## Background
Short single-mode fibre links often deliver more light than the receiver can take. Installers need a passive in-line fixed attenuator: an LC plug at the front for the receiver or panel port, and an LC socket behind for the patch cord.

## Goals
- Lose 5.0 ±0.5 dB from 1260 to 1650 nm, with a return loss of 50 dB or more, at up to 200 mW.
- Come out of a crowded panel with one thumb, at 5 N or less, without snagging other cords.
- Last 500 matings.
- Keep dust off both optical faces until use, without touching them.
- Show the loss value. The body is blue, the trade's colour for single-mode with straight polish.
- Cost less than €3.50 to make, at 300,000 a year. That counts all loss values, which must share tooling.

## Constraints
- LC interfaces to IEC 61754-20, front and rear:
  - nose 4.42 to 4.52 mm square, with a bore 3.0 to 3.2 mm across and 3.3 to 3.5 mm deep
  - latch plane 8.5 to 8.7 mm behind the nose
  - latch shoulders 4.2 to 4.4 mm wide, their top 5.0 to 5.1 mm from the axis; they release below 4.3 mm
  - ferrule 1.2485 to 1.2495 mm across
  - fibre faces meet 9.8 to 10.0 mm ahead of the latch plane
- The patch cord's spring pushes with 5 to 6 N.
- In use, no more than 22 mm long behind the front latch plane. With its dust protection, no more than 2.5 g.
- Two should fit side by side in a duplex port, at 6.25 mm pitch.
- Withstand a 40 N pull on the cord and a 10 N sideways knock at the rear end.
- −40 to +75 °C, in damp heat.
- We assemble, polish and test fibre parts ourselves. Our suppliers cover die casting, springs, plastics and rubber moulding, sheet metal, turning and milling, plating, glass, technical ceramics, adhesives, and printing.

The designer's answer:

## What the port and the cord ask

The part is a plug and a socket back to back, so most outer sizes at both ends are given. What remains is the optical core, how it reaches both mating faces, and how a 40 N pull gets from the cord to the port.

There are three load cases:
- 5 to 6 N along the core, from the cord's spring, as long as a cord is plugged in.
- 40 N of pull, from the cord's latch through both housings to the front latch.
- 10 N sideways at the socket's mouth, 14.5 mm behind the joint between the housings.

## Losing 5 dB without reflecting it

| Choice | Taken | Alternative | Why it loses |
|---|---|---|---|
| Loss | Cobalt-doped fibre | Air gap | Each glass-air face reflects about 3.4%, a return loss of only 15 dB |
| Fibre grade | 300 dB/m | 200 dB/m | Needs 25 mm of fibre; the body grows by 8.3 mm, to 26 mm behind the latch plane |
| Carrier | One 16.7 mm ferrule | Two of 6.5 mm | Cheaper to buy, but leaves 3.7 mm of bare glass and two parts to align |
| Core | Floating | Fixed at 9.8 mm | Leaves a 0.2 mm gap in a port that meets at 10.0 mm |
| Housings | Resin | Zinc | The socket housing, about 0.36 cm³, would weigh 2.4 g, and the other pieces add 1.2 g |

The loss is 16.7 mm × 300 dB/m = 5.01 dB. Other loss values take another grade of fibre in the same ferrule, so every tool is shared. That serves the cost target. At 200 mW the core absorbs about 137 mW, which leaves as heat through ferrule and hub.

## A core that reaches both faces

The ferrule is pressed into a brass hub and stands 4.95 mm ahead of it. The hub slides 0.85 mm between a cone seat in the plug housing and the end of a brass spigot. The front tip can therefore stand 10.4 to 9.55 mm from the latch plane, which spans the required 9.8 to 10.0 mm. The cord's spring pushes the core forward and loads both faces. A spring of our own would add a piece and length, for work that the cord's spring already does.

The two latch planes lie 16.55 mm apart, or 16.7 mm once the cord's spring has taken up 0.15 mm of play in the housing joint. That equals the ferrule's length, so the rear face has the same reach as the front one.

At the rear, a stock split sleeve centres the cord's ferrule on ours.

## Why there is brass in a plastic body

The tube around the split sleeve must enter the cord's 3.0 mm bore and clear a 1.62 mm sleeve. At 2.8 mm outside and 1.75 mm inside, its wall is 0.53 mm. Our moulder wants 1.0 mm for general walls in this resin, and even the socket housing's thin side walls are 0.7 mm, so the tube is turned brass, with the socket housing moulded over it. A knurl and a groove anchor it. The groove's shoulder, 2.2 mm², carries 46 N, the pull plus the spring's 6 N, at 21 MPa.

The same piece runs on as a 3.0 mm spigot into the plug housing and carries side loads across the joint. A 10 N knock gives 72 MPa in the spigot at the joint. The groove, even if it carried the knock without help from the resin, would see 10 × 13 / 1.17 = 111 MPa. Half-hard brass yields at about 300 MPa.

## Joining the housings without glue

Glue needs dosing and curing close to the optics. A dry snap takes one push, and the cost target decides for it.

Two barbs on the spigot, 4.4 mm across, click into windows in the plug housing's side walls. Slits 7.3 mm long, under the latch and opposite it, turn the rear of that housing into two arms that can spread. Each barb catches 0.29 mm over a width of 1.3 mm, so 46 N bears on 0.75 mm² at 61 MPa.

The price is side webs only 0.3 mm thick. They are narrow and lie between stout corners that feed them, but those corners may sink slightly. A moulder has yet to agree to webs this thin.

## Letting go with one thumb

A bare latch lever points backward and hooks other cords as the plug is pulled out. A ribbed trigger on the socket housing therefore reaches forward over the lever's end and presses it down.

The lever's heel drops 2.37 mm before it lands on the neck. It turns about the thin leaf, some 8 mm ahead, through 0.3 rad. The shoulders drop about 0.9 mm; they need 0.72 mm.

The leaf is 0.46 mm thick and bends over about 2 mm: 0.46 × 0.3 / (2 × 2) = 3.5% strain. PEI yields near 7%, much as PPSU does, but it is 1.4 times as stiff and raises the thumb force in proportion. The 40 N pull asks for PEI in this housing all the same: it puts an estimated 78 MPa into the leaf, and PPSU yields at about 70 MPa.

The 3.5% is above the 1.8% at which our moulder expects full spring-back, so the latch may take some set. Bending over 3.9 mm would bring it down to 1.8%, but the pull compresses the leaf. With a modulus of 3200 MPa and a second moment of 0.027 mm⁴, a PEI leaf that long, hinged at its ends, buckles at π² × 3200 × 0.027 / 3.9² = 56 N, too near the 46 N of pull and spring. The leaf therefore stays short. Even if all strain above 1.8% remained, the shoulders would sit 0.9 × 1.7 / 3.5 = 0.44 mm low and still catch by 0.72 − 0.44 = 0.28 mm. At 4.58 mm high they would miss the interface's 5.0 mm, though, so a leaf that sets this much must be redrawn for less strain. Whether the latch still holds 40 N after 500 matings is to be tested.

## Pieces and how they are made

| Piece | Material | Process | What it asks of the shape |
|---|---|---|---|
| Plug housing | PEI, blue | Injection moulding | Latch as a side profile; windows along the draw; bores and slits from end pins, with 0.5° draft |
| Socket housing | PPSU, blue | Moulded over the sleeve holder | Ledges formed through two windows; 0.2° draft on a polished core |
| Sleeve holder | Brass C360, blackened | Turned, barbs milled | All bores stepped down from the spigot's end |
| Hub | Brass C360, nickel-plated | Turned from 2.5 mm hexagon bar, bore reamed | The bar's flats stop rotation, so none are milled |
| Ferrule cap, dust plug | LDPE, white | Injection moulding | Round, closed at a pull flange |
| Label | Polyester film | Printed and die-cut from a roll | Plain rectangle |

Bought in are the zirconia ferrule, the zirconia split sleeve (1.62 × 6.8 mm), the doped fibre and the epoxy.

## Order of assembly

1. Press the ferrule through the hub to a fixture stop.
2. Inject epoxy, thread the fibre and cure.
3. Cleave, dome and polish both ends.
4. Slide on the split sleeve.
5. Load the core into the plug housing; a flared hexagon turns the hub's flats in.
6. Push on the socket housing until both barbs click.
7. Measure loss and return loss.
8. Fit the label and both caps.

## Check against the brief

| Target | Verdict |
|---|---|
| 5.0 ±0.5 dB | 5.01 dB by design; the fibre grade must hold within 29 dB/m, less what the mated faces lose. Each piece is measured; the full band is to be tested |
| Return loss, 200 mW | To be tested |
| LC interfaces | Sizes met: nose 4.47 mm, latch plane 8.6 mm, shoulders 4.3 mm wide and 5.02 mm high, bore 3.05 mm across at its floor and 3.4 mm deep, ferrule 1.249 mm; the shoulders' height has only 0.02 mm in hand, so its moulded spread is to be checked; the socket is 4.63 mm at the seated nose. Release, with the shoulders at about 4.1 mm, is to be tested |
| Thumb force, 5 N | Estimated at 2 to 3 N for a latch in PPSU, so up to 1.4 × 3 = 4.2 N in PEI; to be tested |
| No snagging | The trigger covers the lever; to be tested in a full panel |
| 500 matings | To be tested: latch and trigger may take some set |
| Dust protection | No touching: met, as both caps stop clear of the polished faces, by 0.9 mm in front and at least 3.6 mm behind. Keeping dust out is to be tested, as the plug housing's slits open onto the hub |
| Loss shown, blue body | Blue: met, both housings. Loss value: not in the model yet, as the label is blank; it needs artwork with "5 dB" in black, 1.8 mm high |
| 22 mm behind the latch plane | Met: 17.9 mm, plus 0.15 mm of play in the joint |
| 2.5 g | Met: 1.7 g |
| 6.25 mm pitch | Met on drawn sizes: 6.1 mm wide, 6.2 mm over the label; the spread in moulded width is to be checked |
| 40 N pull | Joint bearing 61 MPa, spring included; the latch leaf sees 26 MPa direct and an estimated 78 MPa with bending, above PPSU's tensile yield of about 70 MPa. The plug housing is therefore moulded in PEI, which yields near 105 MPa at room temperature; with the spring's 6 N on top, the leaf sees 78 × 46 / 40 = 90 MPa. By 75 °C the yield falls to about 80 MPa, so on this estimate the leaf fails when hot: its shape must change before release, with strain and thumb force worked out again. To be tested |
| 10 N knock | To be tested; with the joint's play the ferrule takes part of it, and 10 N is about the limit. That share, and the ferrule's stress under it, must first be worked out |
| −40 to +75 °C, damp heat | To be tested |
| €3.50 | Not costed: suppliers' prices and our assembly time are still to be added up. Shared tools, the dry snap, hexagon bar and no spring serve it; the long ferrule works against it |

The width is the tightest fit. A 4.7 mm opening between 1.0 mm walls would make 6.7 mm. One attenuator would fit beside a plain plug, but two wouldn't fit side by side. The socket housing's side walls are therefore 0.7 mm: 4.7 + 2 × 0.7 + 0.1 = 6.2 mm, label included. That leaves 0.05 mm between neighbours, so the spread in moulded width must still be checked.

Our moulder wants 1.0 mm, so this housing needs one who runs walls of 0.7 mm. I won't release it until a moulder has agreed to them.

design.py (build123d, millimetres) builds the pieces and their assembly, and ends with product, the parts list, where each made piece names the folder of its shop programs. Its other words: bodies: what moves as one, the first standing still; joins: how the copies of a body hold; joints: a tree, each at 0 in the pose drawn; holds_by: the pair that keeps a setting, or hand, or load; stops: copies that meet at the end of a range; followers: pushed along until they touch; order: each copy with the way it comes from, and how far; show: about six seconds of the product at work; stands: false if it is held, hung or bolted down; mounted: what a wall, door or bench holds; comes_out: pulls right out; limbs: a latch, tab or flap that bends as part of its piece; yearly: how many are made in a year; spec: the ratings, loads, sizes and flows of such a product.

FILE: design.py
"""LC fixed attenuator, 5 dB, plug to socket. Both housings are drawn along x with the latch toward +y; round pieces along z."""
from math import cos, radians, tan

from build123d import *


PLUG_RESIN, SOCKET_RESIN = "PEI", "PPSU"  # the latch leaf needs PEI's strength under a 40 N pull
DRAFT, EDGE, CORNER, LEAD_IN = 0.5, 0.15, 0.3, 0.1

# Plug housing: LC plug to IEC 61754-20; lengths run back from the nose
PLUG_L, NOSE, NOSE_R, NOSE_CHAMFER = 12, 4.47, 0.4, 0.3
NOSE_BORE, NOSE_DEPTH = 3.05, 3.4
LATCH_W, LATCH_ANGLE, ROOT_FROM, ROOT_TO, ROOT_TOP, SLOT = 3.3, 14, 1.3, 4.4, 3.4, 0.72
SWEEP_FROM, SWEEP_R, SWEEP_ANGLE = 3.5, 6.5, 25  # the leaf's back sweeps up from the root, and eases into the lever's
LATCH_PLANE, SHOULDER_W, SHOULDER_TOP, SHOULDER_T = 8.6, 4.3, 5.02, 0.8
RAMP_FROM, RAMP_TO, RAMP_R, SHOULDER_R = 7, 8.15, 1.2, 0.8
LEVER_W, LEVER_KNEE, LEVER_TIP = 2.3, (9.3, 5.55), (13.5, 6.3)
BUMP_AT, BUMP_R = (12.8, 6.2), 0.3  # under the trigger's very tip, and 0.2 clear of it at rest
BELLY_FROM, BELLY = 6.2, 0.52  # the lever's section starts under the leaf, and leads the melt on
HEEL = 4.6  # the heel lands on the neck once the shoulders are under the ledge
PAD_AT, PAD_D, PAD_DEPTH = (10, 4.95), 0.8, 0.1
CATCH_AT, CATCH_L, CATCH_W = 9.4, 1.1, 1.5
HEX_LEAD, HEX_FLARE = 0.5, 15  # turns the hub's flange into its pocket
SIDE_RELIEF, ROOF_RELIEF = 1.7, 1.3  # a groove thins each wall between stout corners; the barbs run along those in the sides
RELIEF_R, RELIEF_T, RELIEF_L = 0.3, 0.3, 7.6
SLIT_W, SLIT_R = 0.7, 0.25  # a slit under the latch
SLIT_L = 7.3  # it and its twin in the back part the housing into two arms, which spring over the barbs

# Socket housing: takes the LC plug of IEC 61754-20; lengths run forward from the mouth
SOCKET_L, SOCKET_W, SOCKET_BASE, SOCKET_TOP, ROOF_L, ROOF_R = 12, 6.1, 3.45, 6.4, 4.85, 2  # side walls of 0.7, to fit a 6.25 pitch with the label on
NECK_L, NECK_R, RIB_L, RIB_W, RIB_SPAN = 2.5, 0.7, 2.1, 1, 5.5
SEAM_W, SEAM_DEPTH = 0.15, 0.2  # the housings butt at the floor of this groove
MOUTH, MOUTH_CHAMFER, CHANNEL_W, RAIL_TOP, LEDGE, LEVER_SLOT, CEILING = 4.7, 0.2, 3.6, 3, 4.3, 2.9, 5.8
LEDGE_L, WINDOW_W, WINDOW_PITCH = 1.35, 0.95, 3.65
SOCKET_DEPTH, ROOF_T, SLOPE_T = 10.5, 1.05, 1.15
SOCKET_DRAFT = 0.2  # the taper of the LC nose, on a polished core
TRIGGER_W, TRIGGER_ROOT, TRIGGER_CROWN, TRIGGER_TIP = 2.6, (4.6, 6.3), (11, 7.75), (13.55, 7.5)
TRIGGER_T, TRIGGER_WAIST, TRIGGER_END, CROTCH_R = 0.4, 0.45, 0.85, 0.3  # it bends at its root
SPINE_W, SPINE_FROM, SPINE_T = 1.8, 3.3, 1.1  # a rib under the grips: it leads the melt, and takes the thumb to the lever
GRIP_COUNT, GRIP_FROM, GRIP_PITCH, GRIP_W, GRIP_H = 4, 0.2, 1.25, 0.85, 0.3
TRIGGER_FLEX, TRIGGER_SWING, LATCH_SWING = (5.9, 6.6), 18.2, 14.7

# Sleeve holder: a turned body, moulded into the socket housing. Its rear end is the LC guide tube, and its spigot snaps into the plug housing
TUBE_D, TUBE_L = 2.8, 3.4  # enters the nose bore of an IEC 61754-20 plug
LIP_D, LIP_L, SLEEVE_BORE, STEM_BORE, DRILL_POINT = 1.4, 0.4, 1.75, 2.1, 140
SPIGOT_D, SPIGOT_TIP, SPIGOT_PLAY = 3, 2.8, 0.05  # the spigot carries side loads across the seam
KNURL_L, GROOVE_L, GROOVE_D = 1, 1.5, 2.5  # they anchor it in the resin
BARB_D, BARB_W, BARB_LAND, BARB_ROOT_R, BARB_PLAY = 4.4, 1.3, 0.3, 0.5, 0.15  # each barb stands 0.3 into its window; the play lets the spread arms drop behind it

# Core: one long attenuator ferrule in a hub, and a stock split sleeve
FERRULE_D, FERRULE_OUT, FERRULE_CHAMFER, DOME_R = 1.249, 4.95, 0.2, 15  # LC ferrule, UPC polish
FERRULE_BORE, FIBRE_D = 0.126, 0.125
CORE_L = 16.7  # this much fibre at 300 dB/m takes 5 dB
REACH, FLOAT = 10.4, 0.85  # tip to latch plane, unmated; the core slides back, so that the cord's spring presses both end faces
HUB_L, HUB_D, HUB_TIP, HUB_CONE, HUB_CHAMFER = 8.1, 2, 1.7, 30, 0.1
HUB_BORE, HUB_RELIEF = 1.23, 1.35  # the flange grips the ferrule; the stem only guides it in and stops the sleeve
FLANGE_L, FLANGE_AF, FLANGE_PLAY, SEAT_LAND = 3.5, 2.5, 0.15, 0.2  # the flats are those of the hexagon bar
SLEEVE_D, SLEEVE_ID, SLEEVE_L, SLEEVE_SLIT, SLEEVE_ON = 1.62, 1.246, 6.8, 0.2, 3.6

# Caps and label
CAP_L, CAP_D, CAP_FLANGE_D, CAP_FLANGE_L, CAP_FLARE, CAP_TAPER = 8, 3.2, 4.5, 0.9, 0.3, 1
DUST_L, DUST_D, DUST_FLANGE_D, DUST_FLANGE_L, DUST_FLARE = 17.1, 4.5, 6.1, 1, 0.9
CAP_PLAY, CAP_GRIP, CAP_END = 0.05, 0.2, 1  # on the diameter: the bore is this much loose, its ribs this much tight
CRUSH_COUNT, CRUSH_R, CRUSH_LEAD = 3, 0.3, 0.8
CAP_DEPTH, CAP_STEP_D, CAP_CRUSH_L = 5.25, 1, 3.2  # the cap's mouth lands first, so its step stays off the polished face
DUST_DEPTH, DUST_STEP_D, DUST_CRUSH_L = 2.5, 2.3, 1.6  # the dust plug's step lands on the guide tube
CAP_PULL, DUST_PULL = 8, 12
LABEL_L, LABEL_W, LABEL_R, LABEL_T, LABEL_AT = 7.6, 4.8, 0.1, 0.1, (5.8, -0.9)

# Stations along the axis, from the socket's mouth, with the core on its front seat
AXIS_Z = SOCKET_W / 2
SEAM_X = SOCKET_L + NECK_L
NOSE_X = SEAM_X + PLUG_L
TIP_X = NOSE_X - LATCH_PLANE + REACH
HUB_X = TIP_X - FERRULE_OUT
CAP_X = NOSE_X - NOSE_DEPTH + FLOAT  # the cap is pushed home with the core on its rear stop
TAIL_X = TIP_X - CORE_L
TUBE_X = SOCKET_DEPTH - TUBE_L
SPIGOT_X = HUB_X - FLANGE_L - FLOAT
BARB_X = NOSE_X - CATCH_AT + BARB_PLAY
STEM_X = HUB_X - HUB_L - FLOAT - EDGE
FLANGE_D = FLANGE_AF / cos(radians(30))
ON_SIDE, FORWARD, REARWARD = (180, 0, 0), (0, 90, 90), (0, -90, 180)


def under_latch(back):
    """Height of the latch's underside, so far behind the nose."""
    return NOSE / 2 + SLOT + (back - ROOT_TO) * tan(radians(LATCH_ANGLE))


def make_plug_housing():
    with BuildPart() as plug:
        with BuildSketch(Plane.YZ):
            RectangleRounded(NOSE, NOSE, NOSE_R)
        extrude(amount=-PLUG_L)
        chamfer(faces().sort_by(Axis.X)[-1].edges(), NOSE_CHAMFER)

        # latch: a root, and a leaf that sweeps up over a round-ended slot
        with BuildLine(mode=Mode.PRIVATE):
            sweep = JernArc((-SWEEP_FROM, ROOT_TOP), (-1, 0), SWEEP_R, -SWEEP_ANGLE)
        with BuildSketch() as leaf:
            with BuildLine():
                add(sweep)
                Polyline(sweep @ 1, (-LATCH_PLANE, SHOULDER_TOP - CORNER), (-LATCH_PLANE, under_latch(LATCH_PLANE)), (-ROOT_TO, under_latch(ROOT_TO)),
                         (-ROOT_TO, NOSE / 2), (-LATCH_PLANE, NOSE / 2), (-LATCH_PLANE, 0), (-ROOT_FROM, 0), (-ROOT_FROM, ROOT_TOP), sweep @ 0)
            make_face()
            fillet(leaf.vertices().sort_by_distance((-ROOT_FROM, ROOT_TOP))[0], CORNER)
            fillet(leaf.vertices().filter_by_position(Axis.X, -ROOT_TO - 0.01, -ROOT_TO + 0.01), CORNER)
        extrude(amount=LATCH_W / 2, both=True)

        # lever: it carries the leaf's back on; a bump for the trigger, a heel, and a shallow round mark in its flank
        knee, tip = (Vector(-back, high) for back, high in (LEVER_KNEE, LEVER_TIP))
        heel_from = ROOT_TO + (HEEL - under_latch(ROOT_TO)) / tan(radians(LATCH_ANGLE))
        with BuildSketch() as lever:
            with BuildLine():
                Spline(sweep @ 1, knee, tangents=(sweep % 1, tip - knee))
                Polyline(knee, tip, (tip.X, HEEL), (-heel_from, HEEL), (-LATCH_PLANE, under_latch(LATCH_PLANE)),
                         (-BELLY_FROM, under_latch(BELLY_FROM) - BELLY), (BELLY - BELLY_FROM, under_latch(BELLY_FROM)), sweep @ 1)
            make_face()
            fillet(lever.vertices().sort_by(Axis.Y)[0], CORNER)
            with Locations((-BUMP_AT[0], BUMP_AT[1])):
                Circle(BUMP_R)
        extrude(amount=LEVER_W / 2, both=True)
        with Locations((-PAD_AT[0], PAD_AT[1], -LEVER_W / 2)):
            Cylinder(PAD_D / 2, 2 * PAD_DEPTH, mode=Mode.SUBTRACT)
        add(make_shoulders())

        # a window in each side wall takes a barb of the sleeve holder
        with BuildSketch(), Locations((CATCH_L / 2 - CATCH_AT, 0)):
            RectangleRounded(CATCH_L, CATCH_W, LEAD_IN)
        extrude(amount=NOSE / 2, both=True, mode=Mode.SUBTRACT)
        add(make_nose_bore(), mode=Mode.SUBTRACT)
        add(make_hub_pocket(), mode=Mode.SUBTRACT)
    return plug.part


def make_shoulders():
    """Two rounded ears, a step below the lever's back: an arched ramp in front, a square face behind."""
    under = SHOULDER_TOP - SHOULDER_T
    with BuildPart() as ears:
        with BuildSketch() as side:
            Polygon((-RAMP_FROM, under - CORNER), (-RAMP_FROM, under), (-RAMP_TO, SHOULDER_TOP), (-LATCH_PLANE, SHOULDER_TOP), (-LATCH_PLANE, under), align=None)
            fillet(side.vertices().sort_by_distance((-RAMP_TO, SHOULDER_TOP))[0], RAMP_R)
        extrude(amount=SHOULDER_W / 2, both=True)
        with BuildSketch(Plane.XZ) as plan:
            with Locations((-LATCH_PLANE, 0)):
                Rectangle(LATCH_PLANE - RAMP_FROM, SHOULDER_W, align=(Align.MIN, Align.CENTER))
            fillet(plan.vertices().group_by(Axis.X)[-1], SHOULDER_R)
            fillet(plan.vertices().group_by(Axis.X)[0], EDGE)
        extrude(amount=-2 * SHOULDER_TOP, mode=Mode.INTERSECT)
        fillet(edges().filter_by(lambda e: abs(e.center().Z) > LATCH_W / 2 and min((e @ 0).Y, (e @ 1).Y) > under + 0.01), LEAD_IN)
    return ears.part


def make_nose_bore():
    """The room for the host adapter's guide tube."""
    with BuildPart() as bore:
        with BuildSketch(Plane.YZ.offset(-NOSE_DEPTH)):
            Circle(NOSE_BORE / 2)
        extrude(amount=NOSE_DEPTH, taper=-DRAFT)
    return bore.part


def make_hub_pocket():
    """The plug housing's inside: cone seat, hexagon for the flange, bore for the spigot"""
    face, step, bore_r = HUB_X - NOSE_X, SPIGOT_X - NOSE_X + CORNER, (SPIGOT_D + SPIGOT_PLAY) / 2
    seat = -NOSE_DEPTH - SEAT_LAND
    seat_r = HUB_TIP / 2 + (face - seat) * tan(radians(HUB_CONE))
    cone_l = (SPIGOT_D - HUB_TIP) / 2 / tan(radians(HUB_CONE))
    mouth_r = bore_r + (PLUG_L + step) * tan(radians(DRAFT))
    with BuildPart() as pocket:
        with BuildSketch(Plane.YZ.offset(step + HEX_LEAD)) as hexagon:
            RegularPolygon((FLANGE_AF + FLANGE_PLAY) / 2, 6, major_radius=False)
        extrude(amount=PLUG_L)
        extrude(hexagon.sketch, amount=-HEX_LEAD, taper=-HEX_FLARE)
        with BuildSketch():
            Polygon((-NOSE_DEPTH, 0), (-NOSE_DEPTH, seat_r), (seat, seat_r), (face - cone_l, SPIGOT_D / 2), (step, SPIGOT_D / 2), (step, 0), align=None)
        revolve(axis=Axis.X, mode=Mode.INTERSECT)
        with BuildSketch():
            Polygon((step, 0), (step, bore_r), (EDGE - PLUG_L, mouth_r), (-PLUG_L, mouth_r + EDGE), (-PLUG_L, 0), align=None)
        revolve(axis=Axis.X)
        with BuildSketch(Plane.YZ.offset(-PLUG_L)) as sides:  # round floors: a barb bears beside the stout corners, not on the middle of the web
            Circle(NOSE / 2 - RELIEF_T)
            Rectangle(SIDE_RELIEF, NOSE, mode=Mode.INTERSECT)
            fillet(sides.vertices(), RELIEF_R)
        extrude(amount=RELIEF_L, taper=DRAFT)
        with BuildSketch(Plane.YZ.offset(-PLUG_L)):
            RectangleRounded(NOSE - 2 * RELIEF_T, ROOF_RELIEF, RELIEF_R)
        extrude(amount=RELIEF_L, taper=DRAFT)
        with BuildSketch(Plane.XZ) as slit, Locations((-PLUG_L, 0)):  # two fins on the same core pin form the slits
            Trapezoid(SLIT_W, SLIT_L, 90 - DRAFT, rotation=-90, align=(Align.CENTER, Align.MIN))
            fillet(slit.vertices().group_by(Axis.X)[-1], SLIT_R)
        extrude(amount=NOSE / 2, both=True)
    return pocket.part


def make_socket_shape():
    """All that the mould gives; the sleeve holder takes its room out of this."""
    with BuildPart() as socket:
        with BuildSketch() as side:
            Polygon((0, -SOCKET_BASE), (SOCKET_L, -SOCKET_BASE), (SOCKET_L, SOCKET_BASE), (ROOF_L, SOCKET_TOP), (0, SOCKET_TOP), align=None)
            fillet(side.vertices().sort_by_distance((ROOF_L, SOCKET_TOP))[0], ROOF_R)
        extrude(amount=SOCKET_W / 2, both=True, taper=DRAFT)
        fillet(faces().filter_by(Axis.Z).edges().filter_by(lambda e: 1 < e.center().X < SOCKET_L - 1), EDGE)

        # neck, with a rib on each side and a land for the plug housing
        with BuildSketch(Plane.YZ.offset(SEAM_X - SEAM_W)) as neck:
            Rectangle(NOSE, NOSE)
            fillet(neck.vertices().group_by(Axis.X)[-1], NECK_R)
            fillet(neck.vertices().group_by(Axis.X)[0], NOSE_R)
        extrude(amount=-NECK_L - EDGE)
        with BuildSketch(Plane.YZ.offset(SOCKET_L + RIB_L)):
            with Locations(((RIB_W - NOSE) / 2, 0)):
                RectangleRounded(RIB_W, RIB_SPAN, CORNER)
        extrude(amount=-RIB_L - EDGE)
        with BuildSketch(Plane.YZ.offset(SEAM_X)):
            RectangleRounded(NOSE - 2 * SEAM_DEPTH, NOSE - 2 * SEAM_DEPTH, NECK_R - SEAM_DEPTH)
        extrude(amount=-SEAM_W)

        # trigger: an arched leaf with round grip ribs
        with BuildLine(mode=Mode.PRIVATE) as arch:
            ThreePointArc(TRIGGER_ROOT, TRIGGER_CROWN, TRIGGER_TIP)
        back = arch.edges()[0]
        inward = lambda u, by: back @ u + (back % u).rotate(Axis.Z, -90) * by
        with BuildSketch():
            with BuildLine():
                add(back)
                TangentArc(back @ 1, inward(1, TRIGGER_END), tangent=back % 1)
                ThreePointArc(inward(1, TRIGGER_END), inward(0.5, TRIGGER_WAIST), inward(0, TRIGGER_T))
                Line(inward(0, TRIGGER_T), back @ 0)
            make_face()
            grips = [1 - (GRIP_FROM + i * GRIP_PITCH) / back.length for i in range(GRIP_COUNT)]
            with Locations(*(Plane(inward(u, 0.03), x_dir=back % u, z_dir=(0, 0, 1)) for u in grips)):
                Ellipse(GRIP_W / 2, GRIP_H)
        extrude(amount=TRIGGER_W / 2, both=True)
        fillet(edges().sort_by(lambda e: (e.center() - inward(0.1, TRIGGER_T)).length)[:2], CROTCH_R)
        start = SPINE_FROM / back.length
        with BuildSketch() as spine:
            with BuildLine():
                Polyline(inward(start, SPINE_T), inward(start, EDGE), inward(0.7, EDGE), inward(1, EDGE), inward(1, TRIGGER_END - LEAD_IN))
                ThreePointArc(inward(1, TRIGGER_END - LEAD_IN), inward(0.7, SPINE_T), inward(start, SPINE_T))
            make_face()
            fillet(spine.vertices().group_by(Axis.Y)[0], CORNER)
        extrude(amount=SPINE_W / 2, both=True)
        fillet(edges(Select.NEW).filter_by(Axis.Z).sort_by(Axis.X)[0], EDGE)

        add(make_socket_room(), mode=Mode.SUBTRACT)
        add(make_ledge_windows(), mode=Mode.SUBTRACT)
    return socket.part


def make_socket_housing():
    with BuildPart() as socket:
        add(make_socket_shape())
        add(Location((SPIGOT_X, 0, 0), FORWARD) * make_holder_outside(), mode=Mode.SUBTRACT)
    return socket.part


def make_socket_room():
    """The room for the patch cord's plug: nose, latch, shoulders and lever."""
    with BuildPart() as room:
        with BuildSketch(Plane.YZ) as mouth:
            for width, low, high in ((MOUTH, -MOUTH / 2, MOUTH / 2), (CHANNEL_W, 0, RAIL_TOP), (MOUTH, RAIL_TOP, LEDGE), (LEVER_SLOT, LEDGE, CEILING)):
                with Locations(((low + high) / 2, 0)):
                    Rectangle(high - low + 2 * MOUTH_CHAMFER, width + 2 * MOUTH_CHAMFER)
            fillet(mouth.vertices().group_by(Axis.X)[0], CORNER + MOUTH_CHAMFER)
        extrude(amount=MOUTH_CHAMFER, taper=45)
        extrude(faces().sort_by(Axis.X)[-1], amount=SOCKET_DEPTH - MOUTH_CHAMFER, taper=SOCKET_DRAFT)
        with BuildSketch():  # the ceiling follows the roof
            Polygon((0, CEILING), (0, -MOUTH), (SOCKET_L, -MOUTH), (SOCKET_L, SOCKET_BASE - SLOPE_T), (ROOF_L, SOCKET_TOP - SLOPE_T),
                    (LEDGE_L, SOCKET_TOP - ROOF_T), align=None)
        extrude(amount=MOUTH, both=True, mode=Mode.INTERSECT)
    return room.part


def make_ledge_windows():
    """Two windows in the roof: the cord's shoulders catch on their rear faces."""
    with BuildPart() as windows:
        with BuildSketch(Plane.XZ.offset(-SOCKET_TOP)):
            with Locations(*(((LEDGE_L + ROOF_L) / 2, side * WINDOW_PITCH / 2) for side in (1, -1))):
                Rectangle(ROOF_L - LEDGE_L, WINDOW_W)
        extrude(amount=SOCKET_TOP - LEDGE + EDGE)
    return windows.part


def make_holder_outside():
    """From the spigot's end at z = 0: barbs, spigot, groove, knurled land, guide tube"""
    catch, floor, end = BARB_X - SPIGOT_X, SOCKET_DEPTH - SPIGOT_X, TUBE_X - SPIGOT_X
    spigot_r, groove = SPIGOT_D / 2, floor + KNURL_L
    with BuildPart() as body:
        with BuildSketch(Plane.XZ):
            Polygon((0, 0), (SPIGOT_TIP / 2, 0), (BARB_D / 2, catch + BARB_LAND), (BARB_D / 2, catch), (spigot_r, catch), (spigot_r, groove + GROOVE_L),
                    (GROOVE_D / 2, groove + GROOVE_L), (GROOVE_D / 2, groove), (spigot_r, groove), (spigot_r, floor), (TUBE_D / 2, floor),
                    (TUBE_D / 2, end + EDGE), (TUBE_D / 2 - EDGE, end), (0, end), align=None)
        revolve(axis=Axis.Z)
        with BuildSketch() as waste:  # the cone is milled away but for a barb on each side
            Circle(BARB_D)
            Circle(spigot_r, mode=Mode.SUBTRACT)
            Rectangle(BARB_W, 3 * BARB_D, mode=Mode.SUBTRACT)
            fillet(waste.vertices().sort_by_distance((0, 0, 0)).filter_by(lambda v: abs(v.X) < BARB_W)[:4], BARB_ROOT_R)
        extrude(amount=catch, mode=Mode.SUBTRACT)
    return body.part


def make_holder_bore():
    """Drilled bores for the hub's stem and the split sleeve, and the lip that keeps the sleeve in"""
    stem, lip, end = STEM_X - SPIGOT_X, TUBE_X + LIP_L - SPIGOT_X, TUBE_X - SPIGOT_X
    point = 1 / tan(radians(DRILL_POINT / 2)) / 2
    with BuildPart() as bore:
        with BuildSketch(Plane.XZ):
            Polygon((0, 0), (STEM_BORE / 2 + LEAD_IN, 0), (STEM_BORE / 2, -LEAD_IN), (STEM_BORE / 2, stem), (SLEEVE_BORE / 2, stem - (STEM_BORE - SLEEVE_BORE) * point),
                    (SLEEVE_BORE / 2, lip), (LIP_D / 2, lip - (SLEEVE_BORE - LIP_D) * point), (LIP_D / 2, end), (0, end), align=None)
        revolve(axis=Axis.Z)
    return bore.part


def make_sleeve_holder():
    with BuildPart() as holder:
        add(make_holder_outside())
        add(make_holder_bore(), mode=Mode.SUBTRACT)
    return holder.part

def make_hub():
    """Front face at z = 0"""
    cone_l = (FLANGE_D - HUB_TIP) / 2 / tan(radians(HUB_CONE))
    with BuildPart() as hub:
        with BuildSketch(Plane.XZ):
            Polygon((HUB_BORE / 2, 0), (HUB_TIP / 2, 0), (FLANGE_D / 2, -cone_l), (FLANGE_D / 2, -FLANGE_L), (HUB_D / 2, -FLANGE_L),
                    (HUB_D / 2, -HUB_L), (HUB_RELIEF / 2, -HUB_L), (HUB_RELIEF / 2, -FLANGE_L), (HUB_BORE / 2, -FLANGE_L), align=None)
        revolve(axis=Axis.Z)
        with BuildSketch():
            RegularPolygon(FLANGE_AF / 2, 6, major_radius=False)
        extrude(amount=-HUB_L, mode=Mode.INTERSECT)
        chamfer(faces().sort_by(Axis.Z)[0].inner_wires()[0].edge(), HUB_CHAMFER)
    return hub.part

def make_ferrule():
    """Front tip at z = 0. It comes over-long, with an entry cone for epoxy and fibre, which is ground off when both ends are domed"""
    face_r = FERRULE_D / 2 - FERRULE_CHAMFER
    sag = face_r ** 2 / (2 * DOME_R)
    with BuildPart() as ferrule:
        with BuildSketch(Plane.XZ):
            with BuildLine():
                RadiusArc((0, 0), (face_r, -sag), DOME_R)
                Polyline((face_r, -sag), (FERRULE_D / 2, -FERRULE_CHAMFER), (FERRULE_D / 2, FERRULE_CHAMFER - CORE_L), (face_r, sag - CORE_L))
                RadiusArc((face_r, sag - CORE_L), (0, -CORE_L), DOME_R)
                Line((0, -CORE_L), (0, 0))
            make_face()
        revolve(axis=Axis.Z)
        Hole(FERRULE_BORE / 2)
    return ferrule.part


def make_fibre():
    """Bonded along the whole bore, and polished flush at both ends"""
    with BuildPart() as fibre:
        Cylinder(FIBRE_D / 2, CORE_L, align=(Align.CENTER, Align.CENTER, Align.MAX))
    return fibre.part


def make_split_sleeve():
    with BuildPart() as sleeve:
        with BuildSketch():
            Circle(SLEEVE_D / 2)
            Circle(SLEEVE_ID / 2, mode=Mode.SUBTRACT)
            Rectangle(SLEEVE_D, SLEEVE_SLIT, align=(Align.MIN, Align.CENTER), mode=Mode.SUBTRACT)
        extrude(amount=-SLEEVE_L)
    return sleeve.part


def blind_cap(length, stem_d, taper, flange_d, flange_l, flare, pin_d, depth, step_d, crush_l):
    """A tube with a flared, closed end at z = 0; its mouth points to -z, and crush ribs grip the end of the pin that it covers."""
    stem_l = length - flange_l - flare
    mouth_r = stem_d / 2 - stem_l * tan(radians(taper))
    bore_r, crest_r = (pin_d + CAP_PLAY) / 2, (pin_d - CAP_GRIP) / 2
    step_r, step_z = step_d / 2, depth - length
    with BuildPart() as cap:
        with BuildSketch(Plane.XZ) as half:
            Polygon((0, 0), (0, -CAP_END), (step_r + (step_z + CAP_END) * tan(radians(DRAFT)), -CAP_END), (step_r, step_z), (bore_r, step_z),
                    (bore_r, -length), (mouth_r, -length), (stem_d / 2, stem_l - length), (flange_d / 2, -flange_l), (flange_d / 2, 0), align=None)
            fillet(half.vertices().group_by(Axis.X)[-1], CORNER)
        revolve(axis=Axis.Z)
        with Locations((0, 0, step_z - crush_l)), PolarLocations(crest_r + CRUSH_R, CRUSH_COUNT, 90):
            Cylinder(CRUSH_R, crush_l, align=(Align.CENTER, Align.CENTER, Align.MIN))
            Cone(CRUSH_R / 5, CRUSH_R, CRUSH_LEAD, align=(Align.CENTER, Align.CENTER, Align.MAX))
    return cap.part


def make_ferrule_cap():
    return blind_cap(CAP_L, CAP_D, CAP_TAPER, CAP_FLANGE_D, CAP_FLANGE_L, CAP_FLARE, FERRULE_D, CAP_DEPTH, CAP_STEP_D, CAP_CRUSH_L)


def make_dust_plug():
    return blind_cap(DUST_L, DUST_D, DRAFT, DUST_FLANGE_D, DUST_FLANGE_L, DUST_FLARE, TUBE_D, DUST_DEPTH, DUST_STEP_D, DUST_CRUSH_L)


def make_label():
    with BuildPart() as label:
        with BuildSketch():
            RectangleRounded(LABEL_L, LABEL_W, LABEL_R)
        extrude(amount=LABEL_T)
    return label.part


if __name__ == "__main__":
    assembly = Compound(children=[
        Location((0, 0, AXIS_Z), ON_SIDE) * make_socket_housing(),  # Socket housing-1
        Location((NOSE_X, 0, AXIS_Z), ON_SIDE) * make_plug_housing(),  # Plug housing-1
        Location((SPIGOT_X, 0, AXIS_Z), FORWARD) * make_sleeve_holder(),  # Sleeve holder-1
        Location((HUB_X, 0, AXIS_Z), FORWARD) * make_hub(),  # Hub-1
        Location((TIP_X, 0, AXIS_Z), FORWARD) * make_ferrule(),  # Ferrule-1
        Location((TIP_X, 0, AXIS_Z), FORWARD) * make_fibre(),  # Fibre-1
        Location((TAIL_X + SLEEVE_ON, 0, AXIS_Z), FORWARD) * make_split_sleeve(),  # Split sleeve-1
        Location((CAP_X + CAP_L, 0, AXIS_Z), FORWARD) * make_ferrule_cap(),  # Ferrule cap-1
        Location((TUBE_X + DUST_DEPTH - DUST_L, 0, AXIS_Z), REARWARD) * make_dust_plug(),  # Dust plug-1
        Location((*LABEL_AT, SOCKET_W)) * make_label(),  # Label-1
    ])

product = {
    "name": "LC fixed attenuator, 5 dB",
    "yearly": 300000,
    "pieces": {
        "Socket housing": {"folder": "socket_housing", "material": SOCKET_RESIN, "finish": "#4f86ad plastic"},
        "Plug housing": {"folder": "plug_housing", "material": PLUG_RESIN, "finish": "#4f86ad plastic"},
        "Sleeve holder": {"folder": "sleeve_holder", "material": "brass C360", "finish": "blackened brass"},  # dark, against stray light
        "Hub": {"folder": "hub", "material": "brass C360", "finish": "nickel"},
        "Ferrule cap": {"folder": "ferrule_cap", "material": "LDPE", "finish": "white plastic"},
        "Dust plug": {"folder": "dust_plug", "material": "LDPE", "finish": "white plastic"},
        "Label": {"folder": "label", "material": "PET", "finish": "#c9cdd0 plastic"},
        "Ferrule": {"bought": "LC attenuator ferrule, zirconia, 1.249 x 16.7, bore 0.126", "material": "ceramic", "finish": "white ceramic", "grams": 0.12},
        "Split sleeve": {"bought": "LC zirconia split sleeve 1.62 x 6.8", "material": "ceramic", "finish": "white ceramic", "grams": 0.03},
        "Fibre": {"bought": "cobalt-doped attenuating fibre 9/125, 300 dB/m", "material": "glass", "finish": "clear", "grams": 0.0005},
    },
    "bodies": {
        "housing": ["Socket housing-1", "Sleeve holder-1", "Plug housing-1", "Label-1"],
        "core": ["Hub-1", "Ferrule-1", "Fibre-1", "Split sleeve-1"],
        "cap": ["Ferrule cap-1"],
        "dust plug": ["Dust plug-1"],
    },
    "joins": [
        ["Socket housing-1", "Sleeve holder-1", "overmould"],
        ["Sleeve holder-1", "Plug housing-1", "snap"],
        ["Label-1", "Socket housing-1", "glue"],
        ["Ferrule-1", "Hub-1", "press"],
        ["Fibre-1", "Ferrule-1", "glue"],  # heat-cured epoxy
        ["Split sleeve-1", "Ferrule-1", "press"],  # a sprung slip grip of 1 to 2.5 N, free to slide between lip and hub
    ],
    "joints": [
        {"name": "float", "type": "slide", "on": "housing", "moves": "core", "at": [HUB_X, 0, AXIS_Z], "axis": [-1, 0, 0], "range": [0, FLOAT],
         "holds_by": "load"},  # the mating plugs' springs place it
        {"name": "cap off", "type": "slide", "on": "core", "moves": "cap", "at": [TIP_X, 0, AXIS_Z], "axis": [1, 0, 0], "range": [0, CAP_PULL],
         "comes_out": True, "holds_by": ["Ferrule cap-1", "Ferrule-1"]},
        {"name": "dust plug out", "type": "slide", "on": "housing", "moves": "dust plug", "at": [TUBE_X, 0, AXIS_Z], "axis": [-1, 0, 0], "range": [0, DUST_PULL],
         "comes_out": True, "holds_by": ["Dust plug-1", "Sleeve holder-1"]},
    ],
    "stops": [
        {"joint": "float", "at": 0, "between": ["Hub-1", "Plug housing-1"]},
        {"joint": "float", "at": FLOAT, "between": ["Hub-1", "Sleeve holder-1"]},
        {"joint": "latch", "at": LATCH_SWING, "between": ["latch", "Socket housing-1"]},
    ],
    "limbs": [  # both arms bend in a curve, and turn here as if hinged at the root
        {"name": "trigger", "of": "Socket housing-1", "box": [[TRIGGER_FLEX[0], TRIGGER_FLEX[1] - TRIGGER_T, -TRIGGER_W], [SEAM_X, 2 * SOCKET_TOP, TRIGGER_W]],
         "at": [TRIGGER_FLEX[0], -TRIGGER_FLEX[1], AXIS_Z], "axis": [0, 0, 1], "range": [0, TRIGGER_SWING]},
        {"name": "latch", "of": "Plug housing-1", "box": [[-LEVER_TIP[0] - 1, (NOSE + SLOT) / 2, -NOSE], [-ROOT_TO, 2 * SHOULDER_TOP, NOSE]],
         "at": [NOSE_X - ROOT_TO, -(under_latch(ROOT_TO) + ROOT_TOP) / 2, AXIS_Z], "axis": [0, 0, -1], "range": [0, LATCH_SWING]},
    ],
    "followers": [{"joint": "latch", "between": ["latch", "trigger"], "toward": -1}],
    "order": [
        {"group": "core", "steps": [
            {"put": ["Hub-1"]},
            {"put": ["Ferrule-1"], "from": [-1, 0, 0], "travel": 15},  # pressed through until its tip meets the fixture's stop
            {"put": ["Fibre-1"], "from": [-1, 0, 0], "travel": 18},  # threaded in over-long at the entry cone, then cleaved and polished
            {"put": ["Split sleeve-1"], "from": [-1, 0, 0], "travel": 5},
        ]},
        {"group": "socket", "steps": [{"put": ["Sleeve holder-1"]}, {"put": ["Socket housing-1"], "from": [-1, 0, 0], "travel": 8}]},  # moulded over it
        {"put": ["Plug housing-1"]},
        {"put": ["@core"], "from": [-1, 0, 0], "travel": 16},
        {"put": ["@socket"], "from": [-1, 0, 0], "travel": 14},
        {"put": ["Label-1"], "from": [0, 0, 1], "travel": 4},
        {"put": ["Ferrule cap-1"], "from": [1, 0, 0], "travel": CAP_PULL},
        {"put": ["Dust plug-1"], "from": [-1, 0, 0], "travel": DUST_PULL},
    ],
    "stands": False,
    "mounted": ["Plug housing-1"],  # in use it hangs by nose and latch in the host's LC port
    "spec": {
        "size": [39.5, 11.5, SOCKET_W + LABEL_T], "grams": 1.7,
        "work": [{"drive": "trigger", "by": "finger", "out": "latch", "travel": LATCH_SWING}],
        # a pull on the cord, and a knock on the socket's end
        "loads": [{"on": "Socket housing-1", "newtons": 40, "way": [-1, 0, 0], "at": [LEDGE_L, -SHOULDER_TOP, AXIS_Z]},
                  {"on": "Socket housing-1", "newtons": 10, "way": [0, 0, -1], "at": [0, 0, SOCKET_W]}],
    },
    "show": [
        {"move": {"cap off": CAP_PULL, "dust plug out": DUST_PULL}, "seconds": 1.5},
        {"move": {"trigger": TRIGGER_SWING}, "seconds": 1},
        {"move": {"trigger": 0}, "seconds": 0.5},
        {"move": {"float": FLOAT}, "seconds": 0.7},
        {"move": {"float": 0}, "seconds": 0.7},
        {"move": {"cap off": 0, "dust plug out": 0}, "seconds": 1.5},
    ],
}
